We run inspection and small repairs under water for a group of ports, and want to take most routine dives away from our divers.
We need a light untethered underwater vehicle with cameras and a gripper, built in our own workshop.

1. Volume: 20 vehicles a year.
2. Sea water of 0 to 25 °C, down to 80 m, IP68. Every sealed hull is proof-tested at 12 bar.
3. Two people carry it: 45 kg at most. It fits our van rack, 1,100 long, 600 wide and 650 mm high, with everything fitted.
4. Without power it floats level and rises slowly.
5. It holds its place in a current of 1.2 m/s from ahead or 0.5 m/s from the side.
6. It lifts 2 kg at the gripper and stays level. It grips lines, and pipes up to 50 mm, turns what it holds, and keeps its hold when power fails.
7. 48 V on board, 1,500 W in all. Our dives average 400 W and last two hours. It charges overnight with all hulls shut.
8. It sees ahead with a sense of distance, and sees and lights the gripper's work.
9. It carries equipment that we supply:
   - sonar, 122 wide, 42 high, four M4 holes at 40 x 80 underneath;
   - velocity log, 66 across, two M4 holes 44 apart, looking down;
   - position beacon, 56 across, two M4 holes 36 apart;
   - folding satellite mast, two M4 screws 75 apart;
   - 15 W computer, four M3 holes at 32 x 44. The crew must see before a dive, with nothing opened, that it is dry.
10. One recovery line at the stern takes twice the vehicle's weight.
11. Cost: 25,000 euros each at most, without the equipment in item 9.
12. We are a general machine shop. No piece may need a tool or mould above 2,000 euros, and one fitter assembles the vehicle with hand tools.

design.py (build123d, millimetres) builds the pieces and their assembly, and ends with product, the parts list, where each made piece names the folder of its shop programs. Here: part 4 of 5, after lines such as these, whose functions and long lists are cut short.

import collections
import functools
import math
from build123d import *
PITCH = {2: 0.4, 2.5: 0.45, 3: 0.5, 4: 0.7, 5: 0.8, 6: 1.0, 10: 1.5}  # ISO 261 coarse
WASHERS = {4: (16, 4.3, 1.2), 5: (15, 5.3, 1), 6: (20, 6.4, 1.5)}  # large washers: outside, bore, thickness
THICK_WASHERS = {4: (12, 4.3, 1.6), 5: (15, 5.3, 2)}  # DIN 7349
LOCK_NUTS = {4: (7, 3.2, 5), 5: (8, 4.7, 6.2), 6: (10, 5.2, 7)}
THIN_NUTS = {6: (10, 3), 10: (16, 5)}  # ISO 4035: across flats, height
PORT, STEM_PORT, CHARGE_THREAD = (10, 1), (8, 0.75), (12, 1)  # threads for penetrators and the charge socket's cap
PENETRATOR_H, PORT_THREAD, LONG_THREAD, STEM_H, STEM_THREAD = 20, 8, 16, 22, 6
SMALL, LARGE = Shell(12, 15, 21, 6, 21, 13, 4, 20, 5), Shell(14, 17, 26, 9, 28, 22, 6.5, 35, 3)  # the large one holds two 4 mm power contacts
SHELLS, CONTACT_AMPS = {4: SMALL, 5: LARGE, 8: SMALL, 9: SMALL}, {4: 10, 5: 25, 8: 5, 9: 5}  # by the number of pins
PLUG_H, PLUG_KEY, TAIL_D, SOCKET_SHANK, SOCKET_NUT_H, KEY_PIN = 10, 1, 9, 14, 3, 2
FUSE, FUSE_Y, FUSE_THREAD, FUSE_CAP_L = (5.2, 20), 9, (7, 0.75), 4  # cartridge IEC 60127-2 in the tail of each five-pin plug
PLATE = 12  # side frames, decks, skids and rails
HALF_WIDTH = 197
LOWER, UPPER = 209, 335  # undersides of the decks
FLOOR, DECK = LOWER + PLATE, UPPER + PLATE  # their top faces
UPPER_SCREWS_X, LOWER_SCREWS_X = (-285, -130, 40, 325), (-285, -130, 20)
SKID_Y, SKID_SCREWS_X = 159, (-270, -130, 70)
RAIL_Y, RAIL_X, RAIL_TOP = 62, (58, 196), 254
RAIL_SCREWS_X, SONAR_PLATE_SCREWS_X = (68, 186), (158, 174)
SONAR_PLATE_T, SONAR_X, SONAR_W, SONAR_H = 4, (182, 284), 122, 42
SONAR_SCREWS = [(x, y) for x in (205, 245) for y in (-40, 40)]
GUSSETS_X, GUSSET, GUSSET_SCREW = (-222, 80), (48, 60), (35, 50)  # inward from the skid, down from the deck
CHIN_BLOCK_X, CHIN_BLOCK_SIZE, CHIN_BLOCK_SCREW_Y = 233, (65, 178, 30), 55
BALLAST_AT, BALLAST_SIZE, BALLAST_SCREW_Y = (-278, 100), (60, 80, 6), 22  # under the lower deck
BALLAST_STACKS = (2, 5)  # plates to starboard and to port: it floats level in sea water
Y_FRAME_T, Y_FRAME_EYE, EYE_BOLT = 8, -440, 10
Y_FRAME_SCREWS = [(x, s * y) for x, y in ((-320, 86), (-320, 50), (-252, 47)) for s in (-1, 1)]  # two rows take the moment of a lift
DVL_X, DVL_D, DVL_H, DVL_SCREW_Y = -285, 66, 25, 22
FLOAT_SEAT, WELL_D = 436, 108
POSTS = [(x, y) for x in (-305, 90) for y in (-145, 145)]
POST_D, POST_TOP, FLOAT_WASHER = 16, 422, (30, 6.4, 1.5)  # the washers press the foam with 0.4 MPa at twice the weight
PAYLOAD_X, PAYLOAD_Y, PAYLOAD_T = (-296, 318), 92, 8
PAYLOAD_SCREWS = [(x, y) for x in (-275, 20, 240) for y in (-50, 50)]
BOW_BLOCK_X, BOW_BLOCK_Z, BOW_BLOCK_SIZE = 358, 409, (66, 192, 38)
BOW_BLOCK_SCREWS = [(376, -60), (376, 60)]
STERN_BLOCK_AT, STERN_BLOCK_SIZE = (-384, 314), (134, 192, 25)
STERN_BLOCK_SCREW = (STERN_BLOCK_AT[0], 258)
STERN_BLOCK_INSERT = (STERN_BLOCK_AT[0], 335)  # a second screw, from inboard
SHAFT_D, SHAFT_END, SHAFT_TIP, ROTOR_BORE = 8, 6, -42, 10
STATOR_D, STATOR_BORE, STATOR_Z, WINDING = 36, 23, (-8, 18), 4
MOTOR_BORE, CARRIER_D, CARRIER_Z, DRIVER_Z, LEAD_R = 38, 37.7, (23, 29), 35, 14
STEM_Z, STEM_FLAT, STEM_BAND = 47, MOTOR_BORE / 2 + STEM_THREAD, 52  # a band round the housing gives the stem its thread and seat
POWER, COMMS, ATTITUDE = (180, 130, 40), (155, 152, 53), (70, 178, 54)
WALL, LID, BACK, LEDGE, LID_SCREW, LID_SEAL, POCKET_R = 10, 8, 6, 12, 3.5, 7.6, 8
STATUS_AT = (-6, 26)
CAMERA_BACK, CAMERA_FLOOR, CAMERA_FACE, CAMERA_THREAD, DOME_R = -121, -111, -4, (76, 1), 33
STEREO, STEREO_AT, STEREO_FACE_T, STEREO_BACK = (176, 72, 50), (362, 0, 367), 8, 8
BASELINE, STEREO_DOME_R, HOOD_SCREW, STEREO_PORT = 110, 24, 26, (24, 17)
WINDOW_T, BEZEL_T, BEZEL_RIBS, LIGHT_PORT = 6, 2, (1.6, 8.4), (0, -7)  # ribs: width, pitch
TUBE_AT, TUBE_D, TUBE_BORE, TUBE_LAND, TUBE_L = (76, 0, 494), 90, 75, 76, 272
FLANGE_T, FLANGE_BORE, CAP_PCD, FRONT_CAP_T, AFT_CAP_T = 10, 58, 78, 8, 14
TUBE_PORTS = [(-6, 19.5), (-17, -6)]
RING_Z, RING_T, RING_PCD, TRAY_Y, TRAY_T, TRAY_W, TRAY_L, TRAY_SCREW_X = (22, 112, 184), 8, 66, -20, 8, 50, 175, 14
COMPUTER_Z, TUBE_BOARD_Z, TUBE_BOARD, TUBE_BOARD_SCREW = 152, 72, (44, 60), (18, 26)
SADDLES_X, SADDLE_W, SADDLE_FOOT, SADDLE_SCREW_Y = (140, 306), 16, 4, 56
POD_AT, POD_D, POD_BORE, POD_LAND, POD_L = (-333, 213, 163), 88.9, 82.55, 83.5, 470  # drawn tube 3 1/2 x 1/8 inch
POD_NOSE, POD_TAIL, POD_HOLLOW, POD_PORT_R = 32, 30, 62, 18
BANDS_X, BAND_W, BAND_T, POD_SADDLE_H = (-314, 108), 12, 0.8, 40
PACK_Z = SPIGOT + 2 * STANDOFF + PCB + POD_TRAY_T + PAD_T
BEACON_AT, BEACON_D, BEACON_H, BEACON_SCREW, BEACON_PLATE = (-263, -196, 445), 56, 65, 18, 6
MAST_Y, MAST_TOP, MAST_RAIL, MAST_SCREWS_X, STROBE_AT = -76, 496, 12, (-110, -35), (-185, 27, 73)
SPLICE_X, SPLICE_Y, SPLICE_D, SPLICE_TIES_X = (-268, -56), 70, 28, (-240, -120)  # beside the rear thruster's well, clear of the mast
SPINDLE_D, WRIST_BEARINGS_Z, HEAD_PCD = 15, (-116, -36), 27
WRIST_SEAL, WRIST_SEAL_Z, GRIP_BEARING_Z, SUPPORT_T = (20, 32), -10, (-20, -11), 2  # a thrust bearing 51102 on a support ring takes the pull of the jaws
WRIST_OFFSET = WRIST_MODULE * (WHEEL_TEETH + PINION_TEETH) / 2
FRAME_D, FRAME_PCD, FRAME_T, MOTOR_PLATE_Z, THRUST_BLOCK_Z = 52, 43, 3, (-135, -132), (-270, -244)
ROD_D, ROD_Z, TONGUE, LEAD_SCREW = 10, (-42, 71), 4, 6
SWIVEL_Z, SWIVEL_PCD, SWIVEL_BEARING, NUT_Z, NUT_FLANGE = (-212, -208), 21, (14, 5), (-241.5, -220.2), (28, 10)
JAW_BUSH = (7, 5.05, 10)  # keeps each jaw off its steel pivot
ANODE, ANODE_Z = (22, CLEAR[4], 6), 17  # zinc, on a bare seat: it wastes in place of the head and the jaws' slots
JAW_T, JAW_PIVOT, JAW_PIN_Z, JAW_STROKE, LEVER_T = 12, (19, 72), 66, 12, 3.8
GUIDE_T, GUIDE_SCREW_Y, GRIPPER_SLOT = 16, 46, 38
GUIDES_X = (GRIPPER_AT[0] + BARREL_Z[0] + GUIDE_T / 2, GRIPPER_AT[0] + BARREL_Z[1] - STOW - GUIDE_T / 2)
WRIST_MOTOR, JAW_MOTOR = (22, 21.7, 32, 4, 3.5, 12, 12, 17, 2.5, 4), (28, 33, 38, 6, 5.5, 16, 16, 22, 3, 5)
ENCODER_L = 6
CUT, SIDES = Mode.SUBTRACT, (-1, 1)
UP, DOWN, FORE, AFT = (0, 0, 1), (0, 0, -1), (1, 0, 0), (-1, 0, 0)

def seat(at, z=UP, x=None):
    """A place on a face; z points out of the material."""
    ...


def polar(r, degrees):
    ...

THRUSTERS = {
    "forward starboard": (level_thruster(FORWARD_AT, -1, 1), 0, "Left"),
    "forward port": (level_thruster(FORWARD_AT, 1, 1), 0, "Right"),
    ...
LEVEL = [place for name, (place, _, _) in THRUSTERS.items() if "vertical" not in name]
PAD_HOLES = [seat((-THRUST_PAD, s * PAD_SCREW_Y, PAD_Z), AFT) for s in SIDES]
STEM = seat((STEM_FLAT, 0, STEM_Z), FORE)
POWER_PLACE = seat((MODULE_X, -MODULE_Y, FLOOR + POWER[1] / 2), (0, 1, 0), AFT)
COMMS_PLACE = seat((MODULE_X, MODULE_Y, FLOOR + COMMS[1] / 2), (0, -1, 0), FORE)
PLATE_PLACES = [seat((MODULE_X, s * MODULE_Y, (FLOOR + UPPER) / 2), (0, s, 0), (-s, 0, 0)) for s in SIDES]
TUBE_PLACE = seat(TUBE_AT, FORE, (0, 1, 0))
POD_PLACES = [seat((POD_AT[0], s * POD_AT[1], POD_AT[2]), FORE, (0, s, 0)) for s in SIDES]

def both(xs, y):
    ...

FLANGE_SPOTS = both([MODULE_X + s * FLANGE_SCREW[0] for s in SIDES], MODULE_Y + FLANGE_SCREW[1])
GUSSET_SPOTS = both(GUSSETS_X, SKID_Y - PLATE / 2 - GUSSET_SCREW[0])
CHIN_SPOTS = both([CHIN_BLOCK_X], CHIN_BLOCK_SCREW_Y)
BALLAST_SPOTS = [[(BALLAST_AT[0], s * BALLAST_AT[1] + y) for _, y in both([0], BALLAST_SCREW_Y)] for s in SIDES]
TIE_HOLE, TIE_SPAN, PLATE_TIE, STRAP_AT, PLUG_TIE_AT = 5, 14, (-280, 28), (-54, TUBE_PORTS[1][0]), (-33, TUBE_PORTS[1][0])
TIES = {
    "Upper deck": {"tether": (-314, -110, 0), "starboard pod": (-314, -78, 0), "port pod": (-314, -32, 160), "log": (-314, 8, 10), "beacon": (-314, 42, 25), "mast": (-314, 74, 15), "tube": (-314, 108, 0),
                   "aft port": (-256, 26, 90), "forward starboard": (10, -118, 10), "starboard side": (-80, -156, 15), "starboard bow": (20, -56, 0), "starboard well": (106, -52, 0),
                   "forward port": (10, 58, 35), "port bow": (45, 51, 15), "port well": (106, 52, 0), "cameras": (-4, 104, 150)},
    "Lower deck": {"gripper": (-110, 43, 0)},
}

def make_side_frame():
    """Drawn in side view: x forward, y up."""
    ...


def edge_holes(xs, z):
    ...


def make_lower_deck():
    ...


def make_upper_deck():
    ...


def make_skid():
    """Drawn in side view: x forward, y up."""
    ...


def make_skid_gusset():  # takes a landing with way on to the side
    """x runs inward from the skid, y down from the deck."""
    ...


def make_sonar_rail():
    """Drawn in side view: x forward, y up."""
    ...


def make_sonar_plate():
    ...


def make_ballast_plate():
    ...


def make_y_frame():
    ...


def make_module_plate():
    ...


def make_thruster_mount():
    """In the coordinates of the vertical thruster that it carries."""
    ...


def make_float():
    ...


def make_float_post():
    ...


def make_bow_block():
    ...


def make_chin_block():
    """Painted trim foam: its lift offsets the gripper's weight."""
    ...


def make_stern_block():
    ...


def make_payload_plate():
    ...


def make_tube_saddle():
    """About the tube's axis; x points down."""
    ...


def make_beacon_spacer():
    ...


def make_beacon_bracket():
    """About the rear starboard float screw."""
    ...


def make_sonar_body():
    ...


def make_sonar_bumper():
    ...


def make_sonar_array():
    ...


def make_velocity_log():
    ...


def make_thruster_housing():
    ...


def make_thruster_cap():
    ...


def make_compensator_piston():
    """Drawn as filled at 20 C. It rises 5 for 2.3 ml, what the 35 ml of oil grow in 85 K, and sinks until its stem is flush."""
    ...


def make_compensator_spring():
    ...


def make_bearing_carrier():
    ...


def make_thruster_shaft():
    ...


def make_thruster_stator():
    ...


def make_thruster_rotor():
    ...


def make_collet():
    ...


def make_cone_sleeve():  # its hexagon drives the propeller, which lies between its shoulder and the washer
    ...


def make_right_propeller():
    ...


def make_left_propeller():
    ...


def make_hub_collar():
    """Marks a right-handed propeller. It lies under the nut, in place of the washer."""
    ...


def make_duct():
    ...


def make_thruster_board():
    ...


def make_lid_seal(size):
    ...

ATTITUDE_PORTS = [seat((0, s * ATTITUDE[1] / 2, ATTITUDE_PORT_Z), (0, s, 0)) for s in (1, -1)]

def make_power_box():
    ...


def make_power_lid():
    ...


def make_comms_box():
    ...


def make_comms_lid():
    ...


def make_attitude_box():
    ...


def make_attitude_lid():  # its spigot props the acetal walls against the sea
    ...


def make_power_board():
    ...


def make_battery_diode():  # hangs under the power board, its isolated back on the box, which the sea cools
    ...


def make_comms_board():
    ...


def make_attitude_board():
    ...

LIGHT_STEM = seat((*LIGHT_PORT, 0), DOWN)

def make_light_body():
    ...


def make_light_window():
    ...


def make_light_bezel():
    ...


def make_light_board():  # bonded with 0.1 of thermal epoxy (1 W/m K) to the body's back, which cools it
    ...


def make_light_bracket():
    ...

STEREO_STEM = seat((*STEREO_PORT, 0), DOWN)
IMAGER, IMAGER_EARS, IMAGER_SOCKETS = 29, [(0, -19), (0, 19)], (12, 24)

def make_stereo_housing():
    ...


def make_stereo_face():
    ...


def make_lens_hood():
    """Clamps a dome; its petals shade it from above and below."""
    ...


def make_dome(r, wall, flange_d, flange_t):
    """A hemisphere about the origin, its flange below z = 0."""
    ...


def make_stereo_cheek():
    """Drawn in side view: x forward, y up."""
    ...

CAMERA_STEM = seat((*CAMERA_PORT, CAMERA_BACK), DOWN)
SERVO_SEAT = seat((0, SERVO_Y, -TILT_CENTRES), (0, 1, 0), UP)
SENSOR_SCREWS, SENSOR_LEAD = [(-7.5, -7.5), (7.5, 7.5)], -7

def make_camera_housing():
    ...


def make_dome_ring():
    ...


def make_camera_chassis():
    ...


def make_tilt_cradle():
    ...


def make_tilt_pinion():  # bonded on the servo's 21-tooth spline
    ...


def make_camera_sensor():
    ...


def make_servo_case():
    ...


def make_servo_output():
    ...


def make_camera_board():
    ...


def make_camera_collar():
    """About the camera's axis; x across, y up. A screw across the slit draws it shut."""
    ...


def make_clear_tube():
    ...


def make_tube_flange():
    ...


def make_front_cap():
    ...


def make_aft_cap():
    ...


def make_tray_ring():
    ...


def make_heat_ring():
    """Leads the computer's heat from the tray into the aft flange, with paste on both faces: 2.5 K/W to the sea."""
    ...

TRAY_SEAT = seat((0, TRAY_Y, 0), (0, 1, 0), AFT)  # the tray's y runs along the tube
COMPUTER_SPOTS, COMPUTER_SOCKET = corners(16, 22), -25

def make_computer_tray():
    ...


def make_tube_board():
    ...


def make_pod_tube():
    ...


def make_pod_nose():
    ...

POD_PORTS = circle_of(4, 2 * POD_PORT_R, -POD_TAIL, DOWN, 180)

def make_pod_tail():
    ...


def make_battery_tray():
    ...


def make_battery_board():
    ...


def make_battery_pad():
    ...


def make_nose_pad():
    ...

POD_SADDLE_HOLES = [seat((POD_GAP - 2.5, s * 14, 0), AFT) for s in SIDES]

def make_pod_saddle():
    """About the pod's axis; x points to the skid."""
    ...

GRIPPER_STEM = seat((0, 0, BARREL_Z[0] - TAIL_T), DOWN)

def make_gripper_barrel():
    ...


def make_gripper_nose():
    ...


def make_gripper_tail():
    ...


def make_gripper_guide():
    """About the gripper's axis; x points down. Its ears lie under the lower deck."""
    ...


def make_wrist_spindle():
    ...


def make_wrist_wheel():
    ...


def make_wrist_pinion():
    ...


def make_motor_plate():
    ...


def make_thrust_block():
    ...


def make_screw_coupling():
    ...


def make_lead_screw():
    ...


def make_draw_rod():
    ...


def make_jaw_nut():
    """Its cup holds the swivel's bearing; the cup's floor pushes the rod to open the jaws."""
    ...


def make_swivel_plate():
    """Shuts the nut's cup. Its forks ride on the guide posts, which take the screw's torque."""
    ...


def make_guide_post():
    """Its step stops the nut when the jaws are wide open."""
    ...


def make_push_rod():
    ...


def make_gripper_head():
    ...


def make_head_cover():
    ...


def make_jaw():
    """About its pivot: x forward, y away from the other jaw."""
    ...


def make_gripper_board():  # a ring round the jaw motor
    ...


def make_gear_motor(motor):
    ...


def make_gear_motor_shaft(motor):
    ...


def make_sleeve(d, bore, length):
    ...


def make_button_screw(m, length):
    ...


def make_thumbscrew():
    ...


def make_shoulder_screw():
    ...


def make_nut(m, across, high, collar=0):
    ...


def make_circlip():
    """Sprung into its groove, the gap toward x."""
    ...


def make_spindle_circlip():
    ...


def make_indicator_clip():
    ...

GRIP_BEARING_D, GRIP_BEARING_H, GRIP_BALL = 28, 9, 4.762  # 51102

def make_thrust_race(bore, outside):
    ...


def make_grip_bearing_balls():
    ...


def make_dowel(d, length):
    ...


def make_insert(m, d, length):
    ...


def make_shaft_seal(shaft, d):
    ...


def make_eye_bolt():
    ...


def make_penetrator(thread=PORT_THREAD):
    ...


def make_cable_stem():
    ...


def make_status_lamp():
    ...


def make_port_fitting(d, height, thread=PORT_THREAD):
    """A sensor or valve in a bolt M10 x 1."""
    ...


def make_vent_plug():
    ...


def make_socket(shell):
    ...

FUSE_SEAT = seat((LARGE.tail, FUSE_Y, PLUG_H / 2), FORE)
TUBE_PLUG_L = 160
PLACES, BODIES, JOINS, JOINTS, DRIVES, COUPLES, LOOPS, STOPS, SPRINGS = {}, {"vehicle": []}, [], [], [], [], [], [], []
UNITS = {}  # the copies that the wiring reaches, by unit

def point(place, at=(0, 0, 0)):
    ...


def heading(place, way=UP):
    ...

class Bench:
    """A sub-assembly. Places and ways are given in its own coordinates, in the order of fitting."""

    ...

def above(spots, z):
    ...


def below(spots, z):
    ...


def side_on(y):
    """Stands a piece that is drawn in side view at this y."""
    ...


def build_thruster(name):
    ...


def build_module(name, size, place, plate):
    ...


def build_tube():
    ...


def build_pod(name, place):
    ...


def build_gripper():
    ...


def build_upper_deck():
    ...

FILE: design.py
def build_chassis(vehicle):
    vehicle.put("Lower deck")
    for s in SIDES:
        vehicle.put("Sonar rail", side_on(s * RAIL_Y))
    vehicle.fit("Button screw M5x25", below(both(RAIL_SCREWS_X, RAIL_Y), LOWER))
    chin = vehicle.aside("chin")
    chin.fit("Potting insert M5x16", below(CHIN_SPOTS, FLOOR), glue=chin.put("Chin block", Pos(CHIN_BLOCK_X, 0, FLOOR)))
    vehicle.take(chin)
    vehicle.fit("Button screw M5x20", below(CHIN_SPOTS, LOWER))
    for s, count, spots in zip(SIDES, BALLAST_STACKS, BALLAST_SPOTS):
        stack = count * BALLAST_SIZE[2]
        vehicle.bolt(f"Cap screw M6x{5 * math.ceil((WASHERS[6][2] + PLATE + stack + LOCK_NUTS[6][2]) / 5)}", 6, above(spots, FLOOR))
        for k in range(count):
            vehicle.put("Ballast plate", Pos(BALLAST_AT[0], s * BALLAST_AT[1], LOWER - (k + 1) * BALLAST_SIZE[2]), DOWN, 60)
        vehicle.fit("Lock nut M6", below(spots, LOWER), stack, travel=15)
    vehicle.put("Y frame", Pos(0, 0, LOWER - Y_FRAME_T), DOWN)
    vehicle.bolt("Button screw M5x20", 5, above(Y_FRAME_SCREWS, FLOOR))
    vehicle.put("Eye bolt", Pos(Y_FRAME_EYE, 0, LOWER))
    vehicle.fit("Thin nut M10", below([(Y_FRAME_EYE, 0)], LOWER), Y_FRAME_T, travel=15)
    vehicle.put("Velocity log", Pos(DVL_X, 0, LOWER), DOWN)
    vehicle.fit("Button screw M4x20", above(both([DVL_X], DVL_SCREW_Y), FLOOR))
    vehicle.take(build_gripper(), DOWN, 80)
    vehicle.fit("Button screw M5x25", above(both(GUIDES_X, GUIDE_SCREW_Y), FLOOR))
    for s in SIDES:
        vehicle.put("Skid", side_on(s * SKID_Y), (0, s, 0))
    vehicle.fit("Black screw M5x30", above(both(SKID_SCREWS_X, SKID_Y), FLOOR))
    for x, y in both(GUSSETS_X, SKID_Y - PLATE / 2):
        vehicle.put("Skid gusset", seat((x, y, LOWER), (y, 0, 0), (0, -y, 0)), DOWN, 70)
        vehicle.fit("Black screw M5x25", [seat((x, y, LOWER - GUSSET_SCREW[1]), (0, y, 0))], PLATE)
    vehicle.fit("Black screw M5x25", above(GUSSET_SPOTS, FLOOR))
    for name, place in zip(THRUSTERS, LEVEL):
        vehicle.take(build_thruster(name))
        vehicle.fit("Button screw M4x20", [place * h for h in PAD_HOLES], PLATE)
    vehicle.take(build_module("Power", POWER, POWER_PLACE, PLATE_PLACES[0]))
    vehicle.take(build_module("Comms", COMMS, COMMS_PLACE, PLATE_PLACES[1]))
    vehicle.fit("Black screw M4x16", below(FLANGE_SPOTS, LOWER))
    sonar = vehicle.aside("sonar", Pos(0, 0, RAIL_TOP + SONAR_PLATE_T))
    sonar.put("Sonar plate", Pos(0, 0, -SONAR_PLATE_T))
    sonar.step([sonar.add(f"Sonar {part}") for part in ("body", "bumper", "array")], UP, 60)
    sonar.fit("Button screw M4x10", below(SONAR_SCREWS, -SONAR_PLATE_T))
    vehicle.take(sonar)
    vehicle.fit("Black screw M4x16", above(both(SONAR_PLATE_SCREWS_X, RAIL_Y), RAIL_TOP + SONAR_PLATE_T))
    vehicle.take(build_upper_deck())
    vehicle.fit("Black screw M4x16", above(FLANGE_SPOTS, DECK))
    for s in SIDES:
        vehicle.put("Side frame", side_on(s * (HALF_WIDTH - PLATE / 2) + PLATE / 2), (0, s, 0))
    vehicle.fit("Black screw M5x25", edge_holes(UPPER_SCREWS_X, UPPER) + edge_holes(LOWER_SCREWS_X, LOWER), PLATE)
    for k, (s, name, place) in enumerate(zip(SIDES, ("starboard pod", "port pod"), POD_PLACES), 1):
        saddles = [seat((x, s * POD_AT[1], POD_AT[2]), (s, 0, 0), (0, -s, 0)) for x in BANDS_X]
        for at in saddles:
            vehicle.put("Pod saddle", at, (0, s, 0))
            vehicle.fit("Button screw M4x12", [at * h for h in POD_SADDLE_HOLES])
        vehicle.take(build_pod(name, place), (0, s, 0))
        for at in saddles:
            JOINS.append([vehicle.put("Band clamp", at, "wound", clamp=f"Pod tube-{k}"), f"Skid-{k}", "clamp"])


def fit_float(vehicle):
    top = vehicle.aside("float")
    block = top.put("Float")
    top.fit("Potting insert M5x16", above(PAYLOAD_SCREWS, FLOAT_SEAT), glue=block)
    top.put("Payload plate", Pos(0, 0, FLOAT_SEAT))
    top.fit("Button screw M5x20", above(PAYLOAD_SCREWS, FLOAT_SEAT), PAYLOAD_T)
    vehicle.take(top)
    vehicle.fit("Float washer", above(POSTS, POST_TOP), travel=30)
    vehicle.put("Beacon spacer", Pos(*POSTS[0], POST_TOP + FLOAT_WASHER[2]))
    beacon = vehicle.aside("beacon")
    beacon.put("Beacon bracket", Pos(*POSTS[0], BEACON_AT[2] - BEACON_PLATE))
    beacon.put("Beacon", Pos(*BEACON_AT))
    beacon.fit("Button screw M4x12", below([(BEACON_AT[0] + s * BEACON_SCREW, BEACON_AT[1]) for s in SIDES], BEACON_AT[2]), BEACON_PLATE)
    vehicle.take(beacon)
    vehicle.bolt("Button screw M6x35", 6, above(POSTS[:1], BEACON_AT[2]))
    vehicle.fit("Button screw M6x16", above(POSTS[1:], POST_TOP), FLOAT_WASHER[2])
    deck = FLOAT_SEAT + PAYLOAD_T
    vehicle.fit("Block spacer", above(BOW_BLOCK_SCREWS, BOW_BLOCK_Z - 6), travel=30)
    bow = vehicle.aside("bow block")
    bow.fit("Bow sleeve", above(BOW_BLOCK_SCREWS, BOW_BLOCK_Z), travel=50, glue=bow.put("Bow block", Pos(BOW_BLOCK_X, 0, BOW_BLOCK_Z)))
    vehicle.take(bow)
    vehicle.bolt("Cap screw M4x40", 4, above(BOW_BLOCK_SCREWS, BOW_BLOCK_Z + BOW_BLOCK_SIZE[2] - 10))
    vehicle.take(build_tube())
    vehicle.fit("Button screw M4x12", above(both(SADDLES_X, SADDLE_SCREW_Y), deck + SADDLE_FOOT))
    for piece, at in (("Plug strap", STRAP_AT), ("Plug tie", PLUG_TIE_AT)):
        JOINS.append([vehicle.put(piece, seat((*at, TUBE_AT[2] + TUBE_PORTS[1][1]), FORE, DOWN), "threaded", tie="Tube plug-1"), "Payload plate-1", "tie"])
    mast = vehicle.add("Antenna mast", Pos(0, MAST_Y, deck))
    vehicle.step([mast, vehicle.add("Strobe lens", Pos(0, MAST_Y, deck) * Pos(*STROBE_AT))], UP, 120)
    vehicle.fit("Button screw M4x20", above([(x, MAST_Y) for x in MAST_SCREWS_X], deck + MAST_RAIL))
    lying = seat((SPLICE_X[0], SPLICE_Y, deck + SPLICE_D / 2), FORE, DOWN)
    splice = vehicle.put("Cable splice", lying)
    for x in SPLICE_TIES_X:
        JOINS.append([vehicle.put("Splice tie", lying * Pos(0, 0, x - SPLICE_X[0]), "threaded", tie=splice), "Payload plate-1", "tie"])
    for s, side in zip(SIDES, ("starboard", "port")):
        face = s * (HALF_WIDTH + STERN_BLOCK_SIZE[2])
        stern, screw = vehicle.aside(f"{side} stern block"), seat((STERN_BLOCK_SCREW[0], face, STERN_BLOCK_SCREW[1]), (0, s, 0))
        block = stern.put("Stern block", seat((STERN_BLOCK_AT[0], s * HALF_WIDTH, STERN_BLOCK_AT[1]), (0, s, 0), (-s, 0, 0)))
        inboard = seat((STERN_BLOCK_INSERT[0], s * HALF_WIDTH, STERN_BLOCK_INSERT[1]), (0, -s, 0))
        stern.fit("Potting insert M5x16", [inboard], glue=block)
        stern.fit("Stern sleeve", [screw], -STERN_BLOCK_SIZE[2], 30, glue=block)
        vehicle.take(stern, (0, s, 0))
        vehicle.fit("Black screw M5x35", [screw])
        vehicle.fit("Black screw M5x25", [inboard], PLATE)



HARNESSES, CORDS, PLUG_ENDS = [], [], {}
PORTWARD = (0, 1, 0)

# The cores of each kind of cable: pin, net, colour
ETHERNET = [(1, "RX_P", "white"), (2, "RX_N", "green"), (4, "TX_P", "grey"), (6, "TX_N", "orange")]
SERIAL, GROUND, LOW_RAIL, HIGH_RAIL = [(7, "A", "blue"), (8, "B", "violet")], (5, "GND", "black"), (9, "+12V", "yellow"), (3, "+24V", "red")
NINE_PIN = sorted([*ETHERNET, *SERIAL, GROUND, LOW_RAIL, HIGH_RAIL])
ON_12V, ON_24V, SERIAL_ONLY = [c for c in NINE_PIN if c != HIGH_RAIL], NINE_PIN[:-1], [LOW_RAIL, GROUND, *SERIAL]
FIVE_PIN = [(1, "+48V", "red"), (2, "GND", "green"), (3, "GND", "black"), (4, "A", "blue"), (5, "B", "violet")]
TETHER_DATA = [(k, net, colour) for k, (_, net, colour) in enumerate([*ETHERNET, *SERIAL], 1)]
BATTERY, FEED = [(1, "GND", "black"), (2, "+48V", "red")], {"+48V": "FEED"}
FOUR_PIN = [(1, "GND", "black"), (2, "GND", "black"), (3, "+48V", "red"), (4, "+48V", "red")]  # two cores and two contacts share each pole of a pod
THRUSTER_AMPS, BUS_AMPS, POD_AMPS, LIGHT_AMPS, GRIPPER_AMPS, CHARGE_AMPS = 4, 16, 16, 0.5, 1.4, 3
LINK_AMPS = {"+24V": 2.1, "+12V": 2.6, "GND": 4.7}  # all accessories at once
PORT_AMPS = {"+24V": 0.85, "+12V": 1.5, "GND": 2.35}  # sonar, gripper and attitude module, the most on one port


def fit_plugs(vehicle):
    for unit in (UNITS["Power"], UNITS["Comms"]):
        for under, at, (pins, _, names) in sorted(zip(unit["sockets"], unit["seats"], unit["stacks"]), key=lambda row: len(row[2][2])):
            shell = SHELLS[pins]
            *places, top = [at * Pos(0, 0, shell.flange_h + level * PLUG_H) for level in range(len(names) + 1)]
            for name, place in zip(names, places):
                under = vehicle.put(f"Plug {pins}-pin", place, travel=30, press=under)  # its rubber pins grip and seal
                PLUG_ENDS[name] = end(under, place, (shell.tail, 0, PLUG_H / 2), FORE, "mould", amps=CONTACT_AMPS[pins])
                if shell is LARGE:
                    vehicle.fit("Light fuse" if "light" in name else "Thruster fuse", [place * FUSE_SEAT], -FUSE_CAP_L - FUSE[1], 26)
                    vehicle.fit("Fuse cap", [place * FUSE_SEAT], travel=8)
            vehicle.put("Bus blanking plug" if shell is LARGE else "Blanking plug", top, travel=30, press=under)  # no live contact is left open to the sea
            unit["locked"], = vehicle.fit(f"Cap screw M3x{len(names) * PLUG_H + 15}", [top], shell.blank_h)  # locks the whole stack to its socket


def end(copy, place, at, out=UP, by="lead", row=None, **more):
    return {"on": copy, "by": by, "at": point(place, at), "out": heading(place, out), **({"row": heading(place, row)} if row else {}), **more}


def supplies(net, colour):
    return net[0] == "+" or colour in ("red", "black")


def load(net, colour, amps):
    """amps: of the supply cores, as one number or by net."""
    return (amps[net] if isinstance(amps, dict) else amps) if supplies(net, colour) else 0.05


def wires(a, b, cores, size, amps, thin=None, pins=None, nets={}):
    """Single wires between two ends. pins: at the second end, if they differ; nets: other names there."""
    return [[f"{net}>{nets[net]}" if net in nets else net, f"{a}.{pin}", f"{b}.{pins[k] if pins else pin}",
             f"{size if supplies(net, colour) else thin or size} {colour}", load(net, colour, amps)] for k, (pin, net, colour) in enumerate(cores)]


def loom(name, unit, source, ref, length, wiring, via=(), after=None, **socket):
    """Leads inside a unit, to its board."""
    HARNESSES.append({"name": name, "after": after or unit["wired"], "ends": {"from": source, "board": {"board": unit["board"], "ref": ref, **socket}},
                      "runs": [paired(["from", length, *[point(unit["place"], p) for p in via], "board"], wiring)], "wires": wiring})
    return HARNESSES[-1]


def paired(run, wiring):
    """Ethernet leads are twisted, pair by pair."""
    return {"via": run, "cover": "twisted"} if any(net.startswith("RX") for net, *_ in wiring) else run


def wire_units():
    to_board, in_turn = functools.partial(wires, "from", "board"), range(1, 15)
    for name in THRUSTERS:  # both sets of leads reach past the housing's mouth, where they are soldered, and coil as the board goes in
        unit = UNITS[name]
        loom(f"{name} supply", unit, end(unit["port"], unit["place"], (STEM_FLAT - STEM_THREAD, 0, STEM_Z), AFT, row=PORTWARD, pitch=1.4), "J1", 52,
             to_board(FIVE_PIN, "AWG20 PTFE", THRUSTER_AMPS, "AWG24 PTFE", nets=FEED), [(12, -5, 45), (3, -13, 43), (-8, -9, 42), (-6, 2, 43)], out=heading(unit["place"]))
        loom(f"{name} phases", unit, end(unit["stator"], unit["place"], (*polar(LEAD_R, 60), STATOR_Z[1] + WINDING), row=(*polar(1, 150), 0), pitch=1.5), "J2", 64,
             [[phase, f"from.{k}", f"board.{k}", f"AWG20 PTFE {colour}", 5] for k, phase, colour in zip(in_turn, "UVW", ("blue", "green", "white"))],
             [(*polar(12.5, angle), 31) for angle in (20, -30, -80, -130)], out=heading(unit["place"], DOWN))

    power, comms = UNITS["Power"], UNITS["Comms"]
    socket = lambda unit, k, pitch, row=AFT: end(unit["sockets"][k], Pos(unit["seats"][k].position), (0, 0, -SOCKET_SHANK), DOWN, row=heading(unit["place"], row), pitch=pitch,
                                                 amps=CONTACT_AMPS[unit["stacks"][k][0]])
    for k, ref, data, rail in ((0, "J7", "J8", "FORE_48V"), (2, "J5", "J6", "AFT_48V")):
        bus = loom(f"power socket {k + 1}", power, socket(power, k, 2.2), ref, 42, to_board([FIVE_PIN[0], FIVE_PIN[2]], "AWG12 PTFE", BUS_AMPS, pins=(2, 1), nets={"+48V": rail}),
                   fitted_in_place=True, keyed="each lead reaches only its own socket")
        bus["ends"]["data"] = {"board": power["board"], "ref": data, "fitted_in_place": True, "keyed": "by reach"}
        bus["runs"].append({"via": ["from", 52, "data"], "cover": "twisted"})
        bus["wires"] += wires("from", "data", [(2, "SIGNAL_GND", "green"), *FIVE_PIN[3:]], "AWG24 PTFE", 0, pins=in_turn)
    loom("power socket 2", power, socket(power, 1, 1.2), "J4", 44, to_board(NINE_PIN, "AWG20 PTFE", LINK_AMPS, "AWG26 PTFE"), fitted_in_place=True)
    loom("power socket 4", power, socket(power, 3, 1.3), "J3", 55, to_board(TETHER_DATA, "AWG24 PTFE", 0), fitted_in_place=True)
    loom("status lamp", power, end("Status lamp-1", power["place"], (*STATUS_AT, BACK), row=FORE, pitch=1.2), "D7", 68,
         to_board([(1, "GND", "black"), (2, "LAMP", "red")], "AWG28 PTFE", 0.005), [(0, 20, 20), (8, 0, 25)], fitted_in_place=True)
    for k, ref in ((4, "J2"), (5, "J1")):
        loom(f"power socket {k + 1}", power, socket(power, k, 2.4, FORE), ref, 39, to_board(FOUR_PIN, "1.5 mm2 PTFE", POD_AMPS / 2, pins=(1, 1, 2, 2), nets={"+48V": f"POD{ref[1]}"}),
             fitted_in_place=True, keyed="either fits either")
    for k, length in enumerate((39, 34, 34, 34, 34, 39)):
        nets = {net: net.replace("_", f"{k + 1}_") for _, net, _ in ETHERNET} | ({} if k == 3 else {"A": "A2", "B": "B2", "+24V": f"P{k + 1}_24V", "+12V": f"P{k + 1}_12V"})
        loom(f"comms socket {k + 1}", comms, socket(comms, k, 1.2), f"J{k + 1}", length, to_board(NINE_PIN, "AWG20 PTFE", LINK_AMPS if k == 3 else PORT_AMPS, "AWG26 PTFE", nets=nets),
             fitted_in_place=True, keyed="each lead reaches only its own socket")

    unit = UNITS["attitude"]
    inner = lambda copy, at, thread=PORT_THREAD: end(copy, unit["place"], point(at, (0, 0, -thread)), heading(at, DOWN), row=FORE, pitch=0.9)
    loom("attitude supply", unit, inner(unit["port"], ATTITUDE_PORTS[0], LONG_THREAD), "J1", 37, to_board(SERIAL_ONLY, "AWG28 PTFE", 0.1, pins=in_turn), keyed="by reach")
    loom("depth sensor", unit, inner(unit["sensor"], ATTITUDE_PORTS[1], LONG_THREAD), "J2", 37,
         to_board([(1, "+3V3", "red"), (2, "SCL", "green"), (3, "SDA", "white"), (4, "GND", "black")], "AWG28 PTFE", 0.01), keyed="by reach")
    for name in ("starboard light", "port light"):
        unit = UNITS[name]
        loom(f"{name} supply", unit, end(unit["port"], unit["place"], (*LIGHT_PORT, STEM_THREAD), row=(0, -1, 0), pitch=1), "J1", 24, to_board(FIVE_PIN, "AWG26 PTFE", LIGHT_AMPS, nets=FEED),
             [(-5, -6, 20)], fitted_in_place=True)

    unit = UNITS["camera"]
    loom("camera supply", unit, inner(unit["port"], CAMERA_STEM), "J1", 170, to_board(ON_12V, "AWG28 PTFE", 0.3),  # it is plugged with the chassis outside
         [(-18, -15, -98), (-17, -18, -72), (-11, -24, -66), (-8, -25, -78), (-5, -24, -100), (12, -21, -102), (17, -19, -86), (12, -20, -74), (2, -17, -78)], unit["port"], fitted_in_place=True)
    loom("tilt servo", unit, end(unit["servo"], unit["place"] * SERVO_SEAT, (-16.7, 0, -13), AFT, row=PORTWARD, pitch=0.9), "J2", 34,
         to_board([(1, "GND", "black"), (2, "+5V", "red"), (3, "TILT", "orange")], "AWG28 PTFE", 0.3), [(0, -11, -59)])
    loom("camera module", unit, end(unit["sensor"], unit["place"], (0, SENSOR_LEAD, -5), DOWN, row=FORE, pitch=0.8), "J3", 80,
         to_board([*TETHER_DATA[:4], (5, "+5V", "red"), (6, "GND", "black")], "AWG30 silicone", 0.2), [(3, -13, -20), (10, -17, -45)])

    unit = UNITS["stereo"]
    imager = lambda k, height, pins: end(unit["imagers"][k], unit["place"], (SIDES[k] * (BASELINE - IMAGER) / 2, 0, STEREO_BACK + height), (-SIDES[k], 0, 0), f"JST GH {pins}", PORTWARD)
    HARNESSES.append({"name": "stereo supply", "after": unit["port"], "ends": {"from": inner(unit["port"], STEREO_STEM), "to": imager(0, IMAGER_SOCKETS[1], 9) | {"fitted_in_place": True}},
                      "runs": [{"via": ["from", 80, "to"], "cover": "twisted"}], "wires": wires("from", "to", ON_24V, "AWG28 PTFE", 0.25)})
    HARNESSES.append({"name": "stereo link", "after": unit["port"], "ends": {"from": imager(0, IMAGER_SOCKETS[0], 6), "to": imager(1, IMAGER_SOCKETS[0], 6)},
                      "runs": [{"via": ["from", 80, "to"], "cover": "twisted"}], "wires": wires("from", "to", [*TETHER_DATA[:4], (5, "+24V", "red"), (6, "GND", "black")], "AWG28 PTFE", 0.13)})

    unit = UNITS["tube"]
    blue, red = below(TUBE_PORTS, -FLANGE_T - AFT_CAP_T)
    second = {net: net.replace("_", "2_") if "_" in net else net + "2" for _, net, _ in TETHER_DATA}
    loom("tube supply", unit, inner(unit["socket"], red, 12), "J1", 75, to_board(ON_24V, "AWG28 PTFE", 0.8), [(-8, 10, 32)], fitted_in_place=True)
    loom("tube tether", unit, inner(unit["port"], blue), "J2", 90, to_board(TETHER_DATA, "AWG28 PTFE", 0, nets=second), fitted_in_place=True)
    nets = [("+12V", "yellow")] * 2 + [("GND", "black")] * 2 + [core[1:] for core in ETHERNET] + [(second[net], colour) for _, net, colour in TETHER_DATA]
    loom("computer", unit, end(unit["computer"], unit["place"] * TRAY_SEAT, (0, COMPUTER_Z + COMPUTER_SOCKET, TRAY_T + 16), by="JST GH 14", row=FORE), "J3", 55,
         to_board([(k, *core) for k, core in zip(in_turn, nets)], "AWG28 PTFE", 0.65), [(0, 19, 109)])

    for name in ("starboard pod", "port pod"):
        unit = UNITS[name]
        loom(f"{name} output", unit, end(unit["port"], unit["place"], (-POD_PORT_R, 0, PORT_THREAD - POD_TAIL), row=PORTWARD, pitch=2.2), "J2", 75,
             to_board(FOUR_PIN, "1.5 mm2 PTFE", POD_AMPS / 2), out=heading(unit["place"], DOWN))
        loom(f"{name} isolator", unit, inner(unit["switch"], POD_PORTS[1]), "J3", 65, to_board([(1, "ARMED", "red"), (2, "GND", "black")], "AWG26 PTFE", 0.01))
        loom(f"{name} charge", unit, inner(unit["inlet"], POD_PORTS[3]) | {"pitch": 2}, "J4", 62, to_board([(1, "CHARGE", "red"), (2, "GND", "black")], "AWG20 PTFE", CHARGE_AMPS))
        loom(f"{name} pack", unit, end(unit["pack"], unit["place"], (-12, 0, PACK_Z), DOWN, row=PORTWARD, pitch=5), "J1", 33, to_board([BATTERY[0], (2, "PACK", "red")], "AWG14 silicone", POD_AMPS), after=unit["pack"])

    unit = UNITS["gripper"]
    loom("gripper supply", unit, inner(unit["port"], GRIPPER_STEM), "J1", 95, to_board(SERIAL_ONLY, "AWG26 PTFE", GRIPPER_AMPS, pins=in_turn),  # J1 lies a finger's reach inside the barrel
         [(7, -7, -365), (12, 5, -362), (2, 13, -359), (-9, 6, -357), (-6, -8, -355)])
    for name, motor, x, z, ref, length, via in (("wrist", WRIST_MOTOR, WRIST_OFFSET + 5, MOTOR_PLATE_Z[0], "J2", 140, [(FRAME_PCD / 2 - 1, 0, THRUST_BLOCK_Z[1] - 2)]),
                                                ("jaw", JAW_MOTOR, 6, THRUST_BLOCK_Z[0], "J3", 34, [(11, -7, -354)])):
        nets = [f"{name.upper()}_1", f"{name.upper()}_2", "GND", "+3V3", f"{name.upper()}_A", f"{name.upper()}_B"]
        loom(f"{name} motor", unit, end(unit[name], unit["place"], (x, 0, z - motor[1] - motor[2] - ENCODER_L), DOWN, row=PORTWARD, pitch=1), ref, length,
             [[net, f"from.{k}", f"board.{k}", f"AWG26 PTFE {colour}", 0.7 if k < 3 else 0.02] for k, net, colour in zip(in_turn, nets, ("red", "black", "green", "blue", "yellow", "white"))],
             via, keyed="on opposite sides of the board", fitted_in_place=True)


def tie(name, d=6.5, deck="Upper deck"):
    x, y, way = TIES[deck][name]
    return {"tie": f"{deck}-1", "at": [x, y, (DECK if deck == "Upper deck" else FLOOR) + d / 2 + 0.3], "along": heading(Rot(0, 0, way), FORE)}


def slack_run(stops, *route):
    """Names of ends and ties, with points between them; each stretch is cut to the length of a smooth curve, the last with slack to lift its plug."""
    run, points = [route[0]], []
    for here in route[1:]:
        if not isinstance(here, str):
            points.append(list(here))
            continue
        a, b = stops[run[-1]], stops[here]
        path = [Vector(*p) for p in (a["at"], *points, b["at"])]
        onward = lambda stop, chord, sense: Vector(*stop["out"]) * sense if "out" in stop else Vector(*stop["along"]) * math.copysign(1, chord.dot(Vector(*stop["along"])))
        curve = Edge.make_spline(path, tangents=[onward(a, path[1] - path[0], 1), onward(b, path[-1] - path[-2], -1)], scale=False)
        run += [math.ceil((1.03 if here.endswith("plug") else 1.01) * curve.length), *points, here]
        points = []
    return run


def whips(name, units, holds, *routes, kind="PUR cable", d=6.5, covers={}):
    """Wet cables from units to their plugs. units: name -> where its cable leaves, its cores, amps."""
    ends, cables = {}, []
    for unit, (start, cores, amps) in units.items():
        ends |= {unit: start, f"{unit} plug": PLUG_ENDS[unit]}
        size = "1.5" if cores is FOUR_PIN else "0.5 twisted-pair" if cores is FIVE_PIN else "0.25 twisted-pair"
        heavy = " 0.75 mm2" if amps is LINK_AMPS else ""
        cables.append({"kind": f"{len(cores)}x{size} {kind}", "d": d, "from": unit, "to": f"{unit} plug",
                       "cores": [[net, str(pin), str(pin), colour + heavy * supplies(net, colour), load(net, colour, amps)] for pin, net, colour in cores]})
    runs = [slack_run(ends | holds, *route) for route in routes]
    HARNESSES.append({"name": f"{name} cable", "after": UNITS["Comms"]["locked"], "ends": ends, "holds": holds,
                      "runs": [{"via": run, "cover": covers[k]} if k in covers else run for k, run in enumerate(runs)], "cables": cables})


def whip(name, start, cores, amps, *route, holds={}, **more):
    holds = {stop: holds.get(stop) or tie(name, more.get("d", 6.5)) for stop in route if isinstance(stop, str)}
    whips(name, {name: (start, cores, amps)}, holds, (name, *route, f"{name} plug"), **more)


def lay_cables():
    outer = lambda name, at, height=PENETRATOR_H: end(UNITS[name]["port"], UNITS[name]["place"] * at, (0, 0, height), by="mould")
    aftward = lambda copy, *at: end(copy, Location(), at, AFT, "mould")
    thruster = lambda name: (outer(name, STEM, STEM_H), FIVE_PIN, THRUSTER_AMPS)
    whip("aft starboard", *thruster("aft starboard"), (-248, -154, 360), (-215, -155, 372), (-175, -146, 374))
    whip("aft port", *thruster("aft port"), (-255, 146, 358), (-256, 118, 364), (-256, 70, 353), "tie", (-252, -45, 368), (-236, -112, 379), (-185, -141, 384))
    whip("forward starboard", *thruster("forward starboard"), (80, -88, 360), (52, -103, 365), "tie", "side", (-124, -163, 358), (-148, -146, 363), holds={"side": tie("starboard side")})
    whip("forward port", *thruster("forward port"), (79, 83, 361), (50, 77, 366), "tie", (-24, 0, 384))
    whip("vertical rear", *thruster("vertical rear"), (-215, -82, 390), (-200, -122, 396), (-170, -135, 396))
    for s, side in zip(SIDES, ("starboard", "port")):
        upright, light = f"vertical {side}", f"{side} light"
        whips(f"{side} bow", {upright: thruster(upright), light: (outer(light, LIGHT_STEM, STEM_H), FIVE_PIN, LIGHT_AMPS)}, {"well": tie(f"{side} well", 12), "bow": tie(f"{side} bow", 12)},
              (upright, "well", "bow", f"{upright} plug"), (light, (266, s * 116, 364), (252, s * 76, 374), (206, s * 46, 372), "well"), ("bow", f"{light} plug"))
    whip("link", PLUG_ENDS["uplink"], NINE_PIN, LINK_AMPS, (-88, -5, 366), d=7.5)
    whips("camera", {"camera": (outer("camera", CAMERA_STEM), ON_12V, 0.3), "stereo": (outer("stereo", STEREO_STEM), ON_24V, 0.25)}, {"tie": tie("cameras", 12)},
          ("camera", (120, 8, 368), (60, 62, 378), "tie", (-54, 124, 376), "camera plug"), ("stereo", (250, 24, 385), (140, 30, 384), (60, 70, 384), "tie", (-80, 134, 372), "stereo plug"))
    whip("attitude", outer("attitude", ATTITUDE_PORTS[0]), SERIAL_ONLY, 0.1, (-70, 0, 330), (-72, 4, 372), (-60, 34, 401))
    whip("sonar", aftward("Sonar body-1", SONAR_X[0] - 14, 0, RAIL_TOP + SONAR_PLATE_T + 10), ON_24V, 0.85, "rail", (0, 48, 252), (-42, 46, 290), (-55, 41, 356),
         holds={"rail": {"tie": "Sonar rail-2", "at": [84, RAIL_Y - PLATE / 2 - 3.5, RAIL_TOP - 4], "along": [1, 0, 0]}})
    whip("gripper", outer("gripper", GRIPPER_STEM), SERIAL_ONLY, GRIPPER_AMPS, (-172, 0, 198), (-200, 23, 214), (-165, 45, 229), "tie", (-56, 32, 262), (-50, 30, 360),
         holds={"tie": tie("gripper", 4.5, "Lower deck")}, d=4.5)
    whip("log", aftward("Velocity log-1", DVL_X - DVL_D / 2 - 10, 0, LOWER - 13), ON_24V, 0.2, (-352, 0, 203), (-364, 0, 230), (-360, 1, 275), (-350, 2, 328), "tie")  # up the centre line, between the aft jets
    whip("tube", aftward("Tube plug-1", *point(TUBE_PLACE, (*TUBE_PORTS[1], -FLANGE_T - AFT_CAP_T - TUBE_PLUG_L))), ON_24V, 0.8, (-175, 25, 474), "plate", (-365, 78, 425), (-378, 98, 380), "tie",
         holds={"plate": {"tie": "Payload plate-1", "at": [*PLATE_TIE, FLOAT_SEAT + PAYLOAD_T + 3.5], "along": [1, 0, 0], "after": "@computer tube"}})
    whip("mast", aftward("Antenna mast-1", PAYLOAD_X[0] - 10, MAST_Y, FLOAT_SEAT + PAYLOAD_T + 7), SERIAL_ONLY, 0.1, (-365, -54, 434), (-388, 18, 392), "tie")
    whip("starboard pod", outer("starboard pod", POD_PORTS[0]), FOUR_PIN, POD_AMPS / 2, (-440, -198, 180), (-474, -196, 240), (-462, -160, 310), (-400, -98, 348), "tie", d=8)
    whip("port pod", outer("port pod", POD_PORTS[0]), FOUR_PIN, POD_AMPS / 2, (-430, 185, 180), (-450, 130, 245), (-425, 50, 320), (-375, -6, 349), "tie", d=8)

    block_face = -HALF_WIDTH - STERN_BLOCK_SIZE[2]
    sleeve = {"top": {"at": [-275, -210, 406], "along": heading(Location(), Vector(-4, -1.2, -2.5).normalized())},
              "block": {"by": "tape", "on": "Stern block-1", "at": [-436, block_face - 4.5, 358], "along": heading(Rot(0, -14, 0), AFT), "after": "@vehicle starboard stern block"}}
    whips("beacon", {"beacon": (end("Beacon-1", Pos(*BEACON_AT), (0, -8, -8), DOWN, "mould"), SERIAL_ONLY, 0.5)}, sleeve | {"tie": tie("beacon")},
          ("beacon", "top"), ("top", (-330, block_face - 5, 384), "block"), ("block", (-476, -198, 342), (-455, -110, 356), (-395, -10, 366), "tie", "beacon plug"), covers={1: "white sleeve"})

    splice = Pos(0, SPLICE_Y, FLOAT_SEAT + PAYLOAD_T + SPLICE_D / 2)  # its aft cable passes under the folded mast
    edge = {"by": "tape", "on": "Stern block-1", "at": [STERN_BLOCK_AT[0] - STERN_BLOCK_SIZE[0] / 2 - 4.5, -214, 260], "along": heading(Rot(42, 0, 0), DOWN), "after": "@vehicle starboard stern block"}
    whip("tether", end("Cable splice-1", splice, (SPLICE_X[0], 0, 0), AFT, "mould"), TETHER_DATA, 0, (-345, 38, 461), (-380, -40, 461), (-392, -105, 461), (-480, -188, 470), (-510, -240, 430), (-500, -260, 370), (-472, -250, 310), "edge",
         (-450, -160, 228), (-415, -120, 262), (-376, -108, 320), "tie", holds={"edge": edge}, kind="blue PUR cable", d=8)
    ends = {"tube": outer("tube", below(TUBE_PORTS, -FLANGE_T - AFT_CAP_T)[0]), "splice": end("Cable splice-1", splice, (SPLICE_X[1], 0, 0), FORE, "mould")}
    HARNESSES.append({"name": "blue cable", "ends": ends, "runs": [slack_run(ends, "tube", (1, 4, 506), (-25, 60, 466), "splice")], "cables": [HARNESSES[-1]["cables"][0] | {"from": "tube", "to": "splice"}]})

    lashings = [[(-202, -93, 446), (-120, -160, 442), (-45, -195, 421), (42, -198.5, 358), (190, -198.5, 268)],  # from the payload plate to the side frame
                [(-312, -155, 440), (-358, -200, 412), (-358, -223.5, 404), (-345, -223.5, 345), (-316, -222, 305), (-313, -198.5, 290)]]  # round the starboard stern block
    x, y, z = CHIN_BLOCK_X - 4, CHIN_BLOCK_SIZE[1] / 2 + 1.1, FLOOR + CHIN_BLOCK_SIZE[2] + 1.1
    chin = [(x, -y, FLOOR + 2), (x, -y, z - 8), (x, -y, z - 3), (x, 3 - y, z), (x, 8 - y, z)]
    for path, colour in zip([*lashings, chin + [(x, -y, z) for x, y, z in reversed(chin)]], ("#d9d2c4 plastic", "#d9d2c4 plastic", BLACK)):
        ways = [(Vector(*b) - Vector(*a)).normalized() for a, b in zip([path[0], *path], [*path[1:], path[-1]])]
        CORDS.append({"d": 2, "finish": colour, "through": [["vehicle", list(at), heading(Location(), way)] for at, way in zip(path, ways)]})


# ---------------------------------------------------------------- The product

ALUMINIUM, STAINLESS, ACETAL = "aluminium 6061-T6", "stainless steel 316", "acetal (POM)"
FOAM = "foam"  # not soft: rigid closed-cell buoyancy foam of 150 kg/m3
ANODISED, BLACK, BRIGHT, TAN = "#1b1d21 anodised", "#202226 plastic", "stainless steel", "#d8c2a6 plastic"


def thread(male, d, pitch, start, end, place=Location()):
    return {"male": male, "d": d, "pitch": pitch, "from": point(place, (0, 0, start)), "to": point(place, (0, 0, end))}


def tapped(m, seats, depth):
    return [thread(False, m, PITCH[m], 0, -depth, place) for place in seats]


def made(folder, material, finish, *threads):
    return {"folder": folder, "material": material, "finish": finish, **({"threads": threads} if threads else {})}


def bought(name, material, finish, grams, *threads):
    return {"bought": name, "material": material, "finish": finish, "grams": grams, **({"threads": threads} if threads else {})}


def standard(name, finish=BRIGHT, material=STAINLESS):
    """Screws are A4. Those in tapped metal go in with thread locker, which also keeps the sea out of the thread.

    Those that pass through acrylic (clear tube, light windows) go in with silicone grease instead: thread locker crazes it.
    """
    return {"bought": name, "material": material, "finish": finish}


def standoff(length):
    return bought(f"nickel-plated brass standoff M3, male-female, {length} long", "brass", "nickel", round(0.22 * length, 1),
                  thread(True, 3, 0.5, 0, -6), thread(False, 3, 0.5, length, max(length - 7, 1)))


def bulkhead_socket(pins, grams):
    """Of the boxes' own metal, so that neither eats the other."""
    shell = SHELLS[pins]
    return bought(f"keyed wet-mate bulkhead socket, {pins} pins, {CONTACT_AMPS[pins]} A a contact, M{shell.thread} x 1, with locating pin, O-ring and leads", ALUMINIUM, ANODISED, grams,
                  thread(True, shell.thread, 1, 0, -SOCKET_SHANK), thread(False, 3, PITCH[3], shell.flange_h - shell.recess_h, -6))


def socket_nut(shell, grams):
    return bought(f"connector panel nut M{shell.thread} x 1, {shell.nut} across flats", ALUMINIUM, ANODISED, grams, thread(False, shell.thread, 1, 0, SOCKET_NUT_H))


FUSED_PLUG = f"keyed stackable wet-mate plug, 5 pins, {CONTACT_AMPS[5]} A a contact, with sealed holder for a 5 x 20 cartridge"


def copies(piece, shape):
    return [place * shape for place in PLACES[piece]]


if __name__ == "__main__":
    vehicle = Bench("vehicle")
    build_chassis(vehicle)
    fit_plugs(vehicle)
    fit_float(vehicle)
    wire_units()
    lay_cables()

    assembly = Compound(children=[
        *copies("Lower deck", make_lower_deck()),  # Lower deck
        *copies("Sonar rail", make_sonar_rail()),  # Sonar rail
        *copies("Chin block", make_chin_block()),  # Chin block
        *copies("Ballast plate", make_ballast_plate()),  # Ballast plate
        *copies("Y frame", make_y_frame()),  # Y frame
        *copies("Gripper nose", make_gripper_nose()),  # Gripper nose
        *copies("Wrist spindle", make_wrist_spindle()),  # Wrist spindle
        *copies("Push rod", make_push_rod()),  # Push rod

        *copies("Gripper head", make_gripper_head()),  # Gripper head
        *copies("Head cover", make_head_cover()),  # Head cover
        *copies("Jaw", make_jaw()),  # Jaw
        *copies("Wrist wheel", make_wrist_wheel()),  # Wrist wheel
        *copies("Motor plate", make_motor_plate()),  # Motor plate
        *copies("Wrist pinion", make_wrist_pinion()),  # Wrist pinion
        *copies("Thrust block", make_thrust_block()),  # Thrust block
        *copies("Screw coupling", make_screw_coupling()),  # Screw coupling
        *copies("Lead screw", make_lead_screw()),  # Lead screw
        *copies("Draw rod", make_draw_rod()),  # Draw rod
        *copies("Jaw nut", make_jaw_nut()),  # Jaw nut
        *copies("Swivel plate", make_swivel_plate()),  # Swivel plate
        *copies("Guide post", make_guide_post()),  # Guide post
        *copies("Gripper board", make_gripper_board()),  # Gripper board
        *copies("Gripper barrel", make_gripper_barrel()),  # Gripper barrel
        *copies("Gripper guide", make_gripper_guide()),  # Gripper guide
        *copies("Gripper tail", make_gripper_tail()),  # Gripper tail
        *copies("Skid", make_skid()),  # Skid
        *copies("Skid gusset", make_skid_gusset()),  # Skid gusset
        *copies("Thruster housing", make_thruster_housing()),  # Thruster housing
        *copies("Thruster shaft", make_thruster_shaft()),  # Thruster shaft
        *copies("Bearing carrier", make_bearing_carrier()),  # Bearing carrier
        *copies("Thruster board", make_thruster_board()),  # Thruster board
        *copies("Thruster cap", make_thruster_cap()),  # Thruster cap
        *copies("Compensator spring", make_compensator_spring()),  # Compensator spring
        *copies("Compensator piston", make_compensator_piston()),  # Compensator piston
        *copies("Duct", make_duct()),  # Duct
        *copies("Collet", make_collet()),  # Collet
        *copies("Cone sleeve", make_cone_sleeve()),  # Cone sleeve
        *copies("Left propeller", make_left_propeller()),  # Left propeller
        *copies("Right propeller", make_right_propeller()),  # Right propeller
        *copies("Hub collar", make_hub_collar()),  # Hub collar
        *copies("Power box", make_power_box()),  # Power box
        *copies("Power board", make_power_board()),  # Power board
        *copies("Power lid", make_power_lid()),  # Power lid
        *copies("Module plate", make_module_plate()),  # Module plate
        *copies("Comms box", make_comms_box()),  # Comms box
        *copies("Comms board", make_comms_board()),  # Comms board
        *copies("Comms lid", make_comms_lid()),  # Comms lid
        *copies("Sonar plate", make_sonar_plate()),  # Sonar plate
        *copies("Upper deck", make_upper_deck()),  # Upper deck
        *copies("Float post", make_float_post()),  # Float post
        *copies("Thruster mount", make_thruster_mount()),  # Thruster mount
        *copies("Attitude box", make_attitude_box()),  # Attitude box
        *copies("Attitude board", make_attitude_board()),  # Attitude board
        *copies("Attitude lid", make_attitude_lid()),  # Attitude lid
        *copies("Camera housing", make_camera_housing()),  # Camera housing
        *copies("Camera chassis", make_camera_chassis()),  # Camera chassis
        *copies("Tilt pinion", make_tilt_pinion()),  # Tilt pinion
        *copies("Tilt cradle", make_tilt_cradle()),  # Tilt cradle
        *copies("Camera board", make_camera_board()),  # Camera board
        *copies("Dome ring", make_dome_ring()),  # Dome ring
        *copies("Camera collar", make_camera_collar()),  # Camera collar
        *copies("Stereo housing", make_stereo_housing()),  # Stereo housing
        *copies("Stereo face", make_stereo_face()),  # Stereo face
        *copies("Lens hood", make_lens_hood()),  # Lens hood
        *copies("Stereo cheek", make_stereo_cheek()),  # Stereo cheek
        *copies("Light body", make_light_body()),  # Light body
        *copies("Light board", make_light_board()),  # Light board
        *copies("Light window", make_light_window()),  # Light window
        *copies("Light bezel", make_light_bezel()),  # Light bezel
        *copies("Light bracket", make_light_bracket()),  # Light bracket
        *copies("Side frame", make_side_frame()),  # Side frame
        *copies("Pod saddle", make_pod_saddle()),  # Pod saddle
        *copies("Pod tail", make_pod_tail()),  # Pod tail
        *copies("Battery board", make_battery_board()),  # Battery board
        *copies("Battery tray", make_battery_tray()),  # Battery tray
        *copies("Battery pad", make_battery_pad()),  # Battery pad
        *copies("Nose pad", make_nose_pad()),  # Nose pad
        *copies("Pod tube", make_pod_tube()),  # Pod tube
        *copies("Pod nose", make_pod_nose()),  # Pod nose
        *copies("Float", make_float()),  # Float
        *copies("Payload plate", make_payload_plate()),  # Payload plate
        *copies("Beacon spacer", make_beacon_spacer()),  # Beacon spacer
        *copies("Beacon bracket", make_beacon_bracket()),  # Beacon bracket
        *copies("Bow block", make_bow_block()),  # Bow block
        *copies("Tube flange", make_tube_flange()),  # Tube flange
        *copies("Computer tray", make_computer_tray()),  # Computer tray
        *copies("Heat ring", make_heat_ring()),  # Heat ring
        *copies("Tray ring", make_tray_ring()),  # Tray ring
        *copies("Tube board", make_tube_board()),  # Tube board
        *copies("Aft cap", make_aft_cap()),  # Aft cap
        *copies("Clear tube", make_clear_tube()),  # Clear tube
        *copies("Front cap", make_front_cap()),  # Front cap
        *copies("Tube saddle", make_tube_saddle()),  # Tube saddle
        *copies("Stern block", make_stern_block()),  # Stern block
        *copies("Potting insert M5x16", make_insert(5, 11.8, 16)),  # Potting insert M5x16
        *copies("Wide washer M6", make_sleeve(*WASHERS[6])),  # Wide washer M6
        *copies("Float washer", make_sleeve(*FLOAT_WASHER)),  # Float washer
        *copies("Lock nut M6", make_nut(6, *LOCK_NUTS[6])),  # Lock nut M6
        *copies("Thin nut M6", make_nut(6, *THIN_NUTS[6])),  # Thin nut M6
        *copies("Thin nut M10", make_nut(10, *THIN_NUTS[10])),  # Thin nut M10
        *copies("Wide washer M5", make_sleeve(*WASHERS[5])),  # Wide washer M5
        *copies("Eye bolt", make_eye_bolt()),  # Eye bolt
        *copies("Velocity log", make_velocity_log()),  # Velocity log
        *copies("Bearing 6802 outer ring", make_sleeve(24, 18.3, 5)),  # Bearing 6802 outer ring
        *copies("Bearing 6802 inner ring", make_sleeve(17.9, 15, 5)),  # Bearing 6802 inner ring
        *copies("Support ring", make_sleeve(28, 20, SUPPORT_T)),  # Support ring
        *copies("Grip bearing shaft washer", make_thrust_race(SPINDLE_D, GRIP_BEARING_D - 0.2)),  # Grip bearing shaft washer
        *copies("Grip bearing housing washer", make_thrust_race(SPINDLE_D + 1, GRIP_BEARING_D)),  # Grip bearing housing washer
        *copies("Grip bearing balls", make_grip_bearing_balls()),  # Grip bearing balls
        *copies("Shaft seal 20x32", make_shaft_seal(*WRIST_SEAL)),  # Shaft seal 20x32
        *copies("Vent plug", make_vent_plug()),  # Vent plug
        *copies("Cross pin", make_dowel(4, JAW_T)),  # Cross pin
        *copies("Jaw bush", make_sleeve(*JAW_BUSH)),  # Jaw bush
        *copies("Anode", make_sleeve(*ANODE)),  # Anode
        *copies("Shoulder screw", make_shoulder_screw()),  # Shoulder screw
        *copies("Thick washer M4", make_sleeve(*THICK_WASHERS[4])),  # Thick washer M4
        *copies("Lock nut M4", make_nut(4, *LOCK_NUTS[4])),  # Lock nut M4
        *copies("Wrist motor", make_gear_motor(WRIST_MOTOR)),  # Wrist motor
        *copies("Wrist motor shaft", make_gear_motor_shaft(WRIST_MOTOR)),  # Wrist motor shaft
        *copies("Thrust bearing housing washer", make_sleeve(16, 8.2, 3.5)),  # Thrust bearing housing washer
        *copies("Thrust bearing shaft washer", make_sleeve(15.8, 8, 1.5)),  # Thrust bearing shaft washer
        *copies("Thrust washer", make_sleeve(12, 6.1, 0.5)),  # Thrust washer
        *copies("Swivel bearing housing washer", make_sleeve(SWIVEL_BEARING[0], 6.2, 3.5)),  # Swivel bearing housing washer
        *copies("Swivel bearing shaft washer", make_sleeve(SWIVEL_BEARING[0] - 0.2, LEAD_SCREW, 1.5)),  # Swivel bearing shaft washer
        *copies("Jaw motor", make_gear_motor(JAW_MOTOR)),  # Jaw motor
        *copies("Jaw motor shaft", make_gear_motor_shaft(JAW_MOTOR)),  # Jaw motor shaft
        *copies("Penetrator", make_penetrator()),  # Penetrator
        *copies("Thumbscrew", make_thumbscrew()),  # Thumbscrew
        *copies("Shaft seal 8x22", make_shaft_seal(SHAFT_D, 22)),  # Shaft seal 8x22
        *copies("Bearing 688 outer ring", make_sleeve(16, 11, 5)),  # Bearing 688 outer ring
        *copies("Bearing 688 inner ring", make_sleeve(10.6, 8, 5)),  # Bearing 688 inner ring
        *copies("Thruster stator", make_thruster_stator()),  # Thruster stator
        *copies("Thruster rotor", make_thruster_rotor()),  # Thruster rotor
        *copies("Circlip", make_circlip()),  # Circlip
        *copies("Indicator clip", make_indicator_clip()),  # Indicator clip
        *copies("Spindle circlip", make_spindle_circlip()),  # Spindle circlip
        *copies("Cable stem", make_cable_stem()),  # Cable stem
        *copies("Filler screw", make_button_screw(3, 6)),  # Filler screw
        *copies("Insert M4x8", make_insert(4, 5, 8)),  # Insert M4x8
        *copies("Thick washer M5", make_sleeve(*THICK_WASHERS[5])),  # Thick washer M5
        *copies("Lock nut M5", make_nut(5, *LOCK_NUTS[5])),  # Lock nut M5
        *copies("Battery diode", make_battery_diode()),  # Battery diode
        *copies("Status lamp", make_status_lamp()),  # Status lamp
        *copies("Socket 5-pin", make_socket(LARGE)),  # Socket 5-pin
        *copies("Socket 9-pin", make_socket(SMALL)),  # Socket 9-pin
        *copies("Socket 8-pin", make_socket(SMALL)),  # Socket 8-pin
        *copies("Socket 4-pin", make_socket(SMALL)),  # Socket 4-pin
        *copies("Socket nut M12", make_nut(SMALL.thread, SMALL.nut, SOCKET_NUT_H)),  # Socket nut M12
        *copies("Socket nut M14", make_nut(LARGE.thread, LARGE.nut, SOCKET_NUT_H)),  # Socket nut M14
        *copies("Power lid seal", make_lid_seal(POWER)),  # Power lid seal
        *copies("Comms lid seal", make_lid_seal(COMMS)),  # Comms lid seal
        *copies("Sonar body", make_sonar_body()),  # Sonar body
        *copies("Sonar bumper", make_sonar_bumper()),  # Sonar bumper
        *copies("Sonar array", make_sonar_array()),  # Sonar array
        *copies("Long penetrator", make_penetrator(LONG_THREAD)),  # Long penetrator
        *copies("Depth sensor", make_port_fitting(13, 12, LONG_THREAD)),  # Depth sensor
        *copies("Port nut", make_nut(PORT[0], 16, 5)),  # Port nut
        *copies("Attitude lid seal", make_lid_seal(ATTITUDE)),  # Attitude lid seal
        *copies("Tilt servo", make_servo_case()),  # Tilt servo
        *copies("Tilt servo output", make_servo_output()),  # Tilt servo output
        *copies("Camera sensor", make_camera_sensor()),  # Camera sensor
        *copies("Camera dome", make_dome(DOME_R, 3.5, 74, -CAMERA_FACE)),  # Camera dome
